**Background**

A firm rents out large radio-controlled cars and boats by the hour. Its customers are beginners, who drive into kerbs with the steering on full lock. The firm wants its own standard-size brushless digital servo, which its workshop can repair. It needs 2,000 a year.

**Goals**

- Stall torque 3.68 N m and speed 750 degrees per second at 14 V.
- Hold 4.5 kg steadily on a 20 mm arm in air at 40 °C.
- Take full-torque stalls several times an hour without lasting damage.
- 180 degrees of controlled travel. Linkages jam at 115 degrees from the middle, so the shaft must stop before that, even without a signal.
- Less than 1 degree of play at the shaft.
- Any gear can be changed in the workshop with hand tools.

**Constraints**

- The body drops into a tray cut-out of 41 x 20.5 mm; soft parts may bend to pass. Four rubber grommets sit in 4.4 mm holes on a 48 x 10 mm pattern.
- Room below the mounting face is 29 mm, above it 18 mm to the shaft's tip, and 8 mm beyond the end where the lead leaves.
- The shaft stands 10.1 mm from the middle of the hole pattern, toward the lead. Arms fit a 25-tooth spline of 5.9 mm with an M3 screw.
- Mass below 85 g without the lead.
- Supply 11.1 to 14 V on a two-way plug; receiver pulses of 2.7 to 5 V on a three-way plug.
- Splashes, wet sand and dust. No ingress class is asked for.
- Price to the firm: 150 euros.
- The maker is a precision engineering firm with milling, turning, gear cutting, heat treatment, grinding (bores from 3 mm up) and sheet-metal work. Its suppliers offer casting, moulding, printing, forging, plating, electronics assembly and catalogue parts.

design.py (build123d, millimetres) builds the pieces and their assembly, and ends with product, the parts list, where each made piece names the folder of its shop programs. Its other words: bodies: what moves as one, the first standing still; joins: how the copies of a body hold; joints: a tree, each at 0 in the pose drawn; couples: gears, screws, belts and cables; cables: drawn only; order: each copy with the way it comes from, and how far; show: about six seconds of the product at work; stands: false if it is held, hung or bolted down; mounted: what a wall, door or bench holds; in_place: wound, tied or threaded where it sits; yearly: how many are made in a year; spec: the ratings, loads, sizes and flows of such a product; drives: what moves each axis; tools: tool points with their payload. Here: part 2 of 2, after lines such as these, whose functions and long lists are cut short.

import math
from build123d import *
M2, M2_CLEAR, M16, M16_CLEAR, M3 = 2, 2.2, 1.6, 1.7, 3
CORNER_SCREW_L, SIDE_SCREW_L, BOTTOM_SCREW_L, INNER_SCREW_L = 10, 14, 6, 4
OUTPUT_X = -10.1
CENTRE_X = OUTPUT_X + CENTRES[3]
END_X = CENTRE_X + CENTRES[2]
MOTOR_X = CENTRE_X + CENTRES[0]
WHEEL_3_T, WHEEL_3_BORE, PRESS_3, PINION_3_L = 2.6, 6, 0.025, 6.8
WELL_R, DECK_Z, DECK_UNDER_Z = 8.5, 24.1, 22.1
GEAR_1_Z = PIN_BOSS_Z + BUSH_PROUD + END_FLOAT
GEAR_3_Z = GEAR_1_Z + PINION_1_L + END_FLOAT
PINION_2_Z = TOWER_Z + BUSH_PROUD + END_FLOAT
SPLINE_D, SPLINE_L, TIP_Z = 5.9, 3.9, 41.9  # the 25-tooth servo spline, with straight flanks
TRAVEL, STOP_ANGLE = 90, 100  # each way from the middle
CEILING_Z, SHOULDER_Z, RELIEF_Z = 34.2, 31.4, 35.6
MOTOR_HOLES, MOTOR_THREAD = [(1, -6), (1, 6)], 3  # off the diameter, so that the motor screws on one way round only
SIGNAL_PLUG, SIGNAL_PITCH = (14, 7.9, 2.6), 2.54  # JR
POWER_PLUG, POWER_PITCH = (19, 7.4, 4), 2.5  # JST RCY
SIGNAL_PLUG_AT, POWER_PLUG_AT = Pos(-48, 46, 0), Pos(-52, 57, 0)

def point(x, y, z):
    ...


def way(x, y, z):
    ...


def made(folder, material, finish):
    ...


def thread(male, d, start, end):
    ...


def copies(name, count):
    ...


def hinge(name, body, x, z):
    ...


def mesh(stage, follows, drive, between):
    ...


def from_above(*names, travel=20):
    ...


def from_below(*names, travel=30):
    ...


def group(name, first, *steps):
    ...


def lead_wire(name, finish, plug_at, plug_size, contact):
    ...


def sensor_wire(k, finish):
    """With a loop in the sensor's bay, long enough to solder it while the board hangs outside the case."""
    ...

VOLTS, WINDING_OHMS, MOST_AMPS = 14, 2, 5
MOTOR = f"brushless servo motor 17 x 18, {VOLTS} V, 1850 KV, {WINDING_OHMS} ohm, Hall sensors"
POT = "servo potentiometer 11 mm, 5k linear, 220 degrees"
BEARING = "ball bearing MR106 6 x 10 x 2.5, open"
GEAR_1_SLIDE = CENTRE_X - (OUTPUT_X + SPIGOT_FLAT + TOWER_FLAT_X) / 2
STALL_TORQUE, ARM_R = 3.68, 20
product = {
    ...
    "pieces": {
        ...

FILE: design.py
        "Control board": made("control_board", "FR4", "green plastic"),
        "Heat pad": made("heat_pad", "silicone", "grey rubber"),
        "Cable boot": made("cable_boot", "rubber NBR", "black rubber"),
        "Motor": {"bought": MOTOR, "material": "steel", "finish": "nickel", "grams": 14,
                  "threads": [thread(False, M16, (x, y, 0), (x, y, -MOTOR_THREAD)) for x, y in MOTOR_HOLES]},
        "Motor rotor": {"bought": MOTOR, "material": "steel", "finish": "steel", "grams": 4},
        "Potentiometer": {"bought": POT, "material": "PBT-GF30", "finish": "black plastic", "grams": 0.8},
        "Potentiometer shaft": {"bought": POT, "material": "acetal (POM)", "finish": "black plastic", "grams": 0.2},
        "Sensor cushion": {"bought": "FOOT 5x1"},
        "Lead sealant": {"bought": "polyurethane sealant", "material": "rubber", "finish": "black rubber"},
        "Bearing outer ring": {"bought": BEARING, "material": "bearing steel 100Cr6", "finish": "steel", "grams": 0.4},
        "Bearing inner ring": {"bought": BEARING, "material": "bearing steel 100Cr6", "finish": "steel", "grams": 0.2},
        "Centre pin": {"bought": "needle roller 2 x 13.8", "material": "bearing steel 100Cr6", "finish": "steel"},
        "Stop pin": {"bought": "half-knurled pin 2 x 4, hardened", "material": "stainless steel 420", "finish": "steel"},
        "Case seal": {"bought": "O-ring 34 x 0.5 NBR", "material": "rubber NBR", "finish": "black rubber"},
        "Shaft seal": {"bought": "O-ring 5.8 x 0.6 NBR", "material": "rubber NBR", "finish": "black rubber"},
        "Corner screw": {"bought": "ISO4762 M2x10", "finish": "blackened steel"},
        "Side screw": {"bought": "ISO4762 M1.6x14", "finish": "blackened steel"},
        "Bottom screw": {"bought": "low-head socket screw M2x6", "material": "steel", "finish": "blackened steel",
                         "threads": [thread(True, M2, (0, 0, 0), (0, 0, -BOTTOM_SCREW_L))]},
        "Motor screw": {"bought": "ISO7045 M1.6x4"},
        "Retainer screw": {"bought": "ISO4762 M1.6x4"},
        "Signal plug": {"bought": "JR servo plug, 3 ways, 2.54 mm", "material": "PA6", "finish": "black plastic", "grams": 0.4},
        "Power plug": {"bought": "JST RCY plug, 2 ways, 2.5 mm", "material": "PA6", "finish": "red plastic", "grams": 0.6},
    },
    "bodies": {
        "frame": ["Middle case-1"],
        "output shaft": ["Output gear-1", "Stop pin-1", "Bearing outer ring-1", "Bearing inner ring-2", "Potentiometer shaft-1"],
        "gear 3": ["Third pinion-1", "Third wheel-1"],
        "gear 2": ["Second pinion-1", "Second wheel-1"],
        "gear 1": ["First pinion-1", "First wheel-1"],
        "rotor": ["Motor rotor-1", "Motor pinion-1"],
    },
    "joins": [
        *[[f"{gear} pinion-1", f"{gear} wheel-1", "press"] for gear in ("First", "Second", "Third")],
        ["Motor pinion-1", "Motor rotor-1", "press"],
        ["Stop pin-1", "Output gear-1", "press"],
        ["Potentiometer shaft-1", "Output gear-1", "press"],  # a push fit on the key's two flats only
        ["Bearing outer ring-1", "Output gear-1", "press"], ["Bearing outer ring-2", "Top cover-1", "press"],
        ["Deck bush-1", "Middle case-1", "press"], ["End bush-1", "Middle case-1", "press"],
        ["Centre bush-1", "Top cover-1", "press"], ["End bush-2", "Top cover-1", "press"],
        ["Sensor cushion-1", "Sensor retainer-1", "glue"], ["Lead sealant-1", "Cable boot-1", "glue"],
        ["Control board-1", "Motor-1", "solder"],
    ],
    "joints": [
        {**hinge("output", "output shaft", OUTPUT_X, CEILING_Z), "range": [-TRAVEL, TRAVEL]},  # the controller's; the stop pin lands at STOP_ANGLE
        hinge("third gear", "gear 3", CENTRE_X, GEAR_3_Z + PINION_3_L / 2),
        hinge("second gear", "gear 2", END_X, PINION_2_Z),
        hinge("first gear", "gear 1", CENTRE_X, GEAR_1_Z),
        hinge("motor", "rotor", MOTOR_X, DECK_UNDER_Z),
    ],
    "couples": [
        mesh(3, "third gear", "output", ["Third pinion-1", "Output gear-1"]),
        mesh(2, "second gear", "third gear", ["Second pinion-1", "Third wheel-1"]),
        mesh(1, "first gear", "second gear", ["First pinion-1", "Second wheel-1"]),
        mesh(0, "motor", "first gear", ["Motor pinion-1", "First wheel-1"]),
    ],
    # At stall: 5.16 mN m/A x 4.85 A (and 0.15 A for the motor's friction) x 201.4 x 76% for the greased train = 3.8 N m; at 11.1 V the same current still flows.
    # 25,900 rpm / 201.4 is 60 degrees in 0.078 s. The rated torque takes 1.3 A and 3.4 W in the cold winding when it moves, 0.9 A and 1.5 W when it holds
    "drives": [{"joint": "output", "by": ["Motor-1", "Motor rotor-1"], "rated": 0.9, "peak": STALL_TORQUE, "speed": 750, "brake": False}],
    # The load hangs on an arm that the user fits; the arm is left out
    "tools": [{"on": "Output gear-1", "at": point(OUTPUT_X + ARM_R, 0, TIP_Z), "payload_kg": 4.5}],
    # Supply: 11.1 to 14 V from the model's battery by the red and black wires; cutting it stops the drive.
    # The controller reads a shunt and holds the current to 5 A; after 0.6 s of stall it cuts back, to spare motor and plug.
    # A thermistor under the motor makes it cut back from 70 C and stop the drive at 85 C
    # Logic: 5 V, 30 mA, from the board's regulator, for controller, input buffer, Hall sensors and potentiometer.
    # Motor: three half bridges with push-pull gate drivers on the board, by its three soldered pins; its Hall sensors by five more.
    # Command: the receiver's pulse, 2.7 to 5 V, by the orange and brown wires. Angle: the potentiometer by three wires of 40.
    "cables": [
        lead_wire("signal", "#ff9440 plastic", SIGNAL_PLUG_AT, SIGNAL_PLUG, SIGNAL_PITCH),
        lead_wire("signal ground", "#a85f55 plastic", SIGNAL_PLUG_AT, SIGNAL_PLUG, -SIGNAL_PITCH),
        lead_wire("plus", "#d01820 plastic", POWER_PLUG_AT, POWER_PLUG, POWER_PITCH / 2),
        lead_wire("minus", "black plastic", POWER_PLUG_AT, POWER_PLUG, -POWER_PITCH / 2),
        sensor_wire(0, "black plastic"), sensor_wire(1, "yellow plastic"), sensor_wire(2, "red plastic"),
    ],
    # The ten case screws come with a sealing coat under the head; all screws take medium threadlocker,
    # and teeth, axles, spline and O-rings a lithium grease with MoS2. None of these is drawn
    "order": [
        {"put": ["Middle case-1"]},
        from_above("Deck bush-1", "End bush-1"),
        group("motor", ["Motor-1", "Motor rotor-1"], from_above("Motor pinion-1")),  # with the shaft's far end on an anvil
        from_below("@motor"),
        from_above(*copies("Motor screw", 2)),
        from_below("Potentiometer-1", "Potentiometer shaft-1", travel=35),
        group("retainer", ["Sensor retainer-1"], from_above("Sensor cushion-1")),
        from_below("@retainer"),
        from_below(*copies("Retainer screw", 2)),
        from_below("Control board-1"),
        from_below("Cable boot-1"),  # it is on the lead before the wires are soldered to the board
        {"put": ["Lead sealant-1"], "in_place": "poured"},
        group("bottom", ["Bottom cover-1"], from_above("Heat pad-1"), from_above("Case seal-1")),
        from_below("@bottom"),
        from_below(*copies("Bottom screw", 4)),
        group("first gear", ["First wheel-1"], from_above("First pinion-1")),
        {"put": ["@first gear"], "path": [way(-GEAR_1_SLIDE, 0, 0), way(0, 0, 20)]},
        from_above("Centre pin-1"),  # it slides down to the floor of the deck bush's seat
        group("second gear", ["Second wheel-1"], from_above("Second pinion-1")),
        from_above("@second gear"),
        group("output", ["Output gear-1"], from_above("Stop pin-1"), from_below("Bearing outer ring-1", "Bearing inner ring-1")),
        from_above("@output"),  # at mid-travel, with the sensor set to its middle by its reading
        group("third gear", ["Third wheel-1"], from_below("Third pinion-1")),
        from_above("@third gear"),
        group("top", ["Top cover-1"], from_below("Centre bush-1", "End bush-2"), from_below("Shaft seal-1"),
              from_below("Bearing outer ring-2", "Bearing inner ring-2"), from_below("Case seal-2")),
        from_above("@top"),
        from_above(*copies("Corner screw", 4), *copies("Side screw", 2)),
        {"put": ["Signal plug-1", "Power plug-1"], "from": [0, 0, 1], "travel": 10},  # they come crimped on the lead
    ],
    "show": [{"move": {"output": TRAVEL}, "seconds": 1.2}, {"move": {"output": -TRAVEL}, "seconds": 2},
             {"move": {"output": TRAVEL / 2}, "seconds": 1.6}, {"move": {"output": 0}, "seconds": 1}],
    "stands": False,
    "mounted": ["Middle case-1"],
    "spec": {"grams": 71, "volts": VOLTS, "loads": [{"joint": "output", "newton_metres": STALL_TORQUE}]},
}
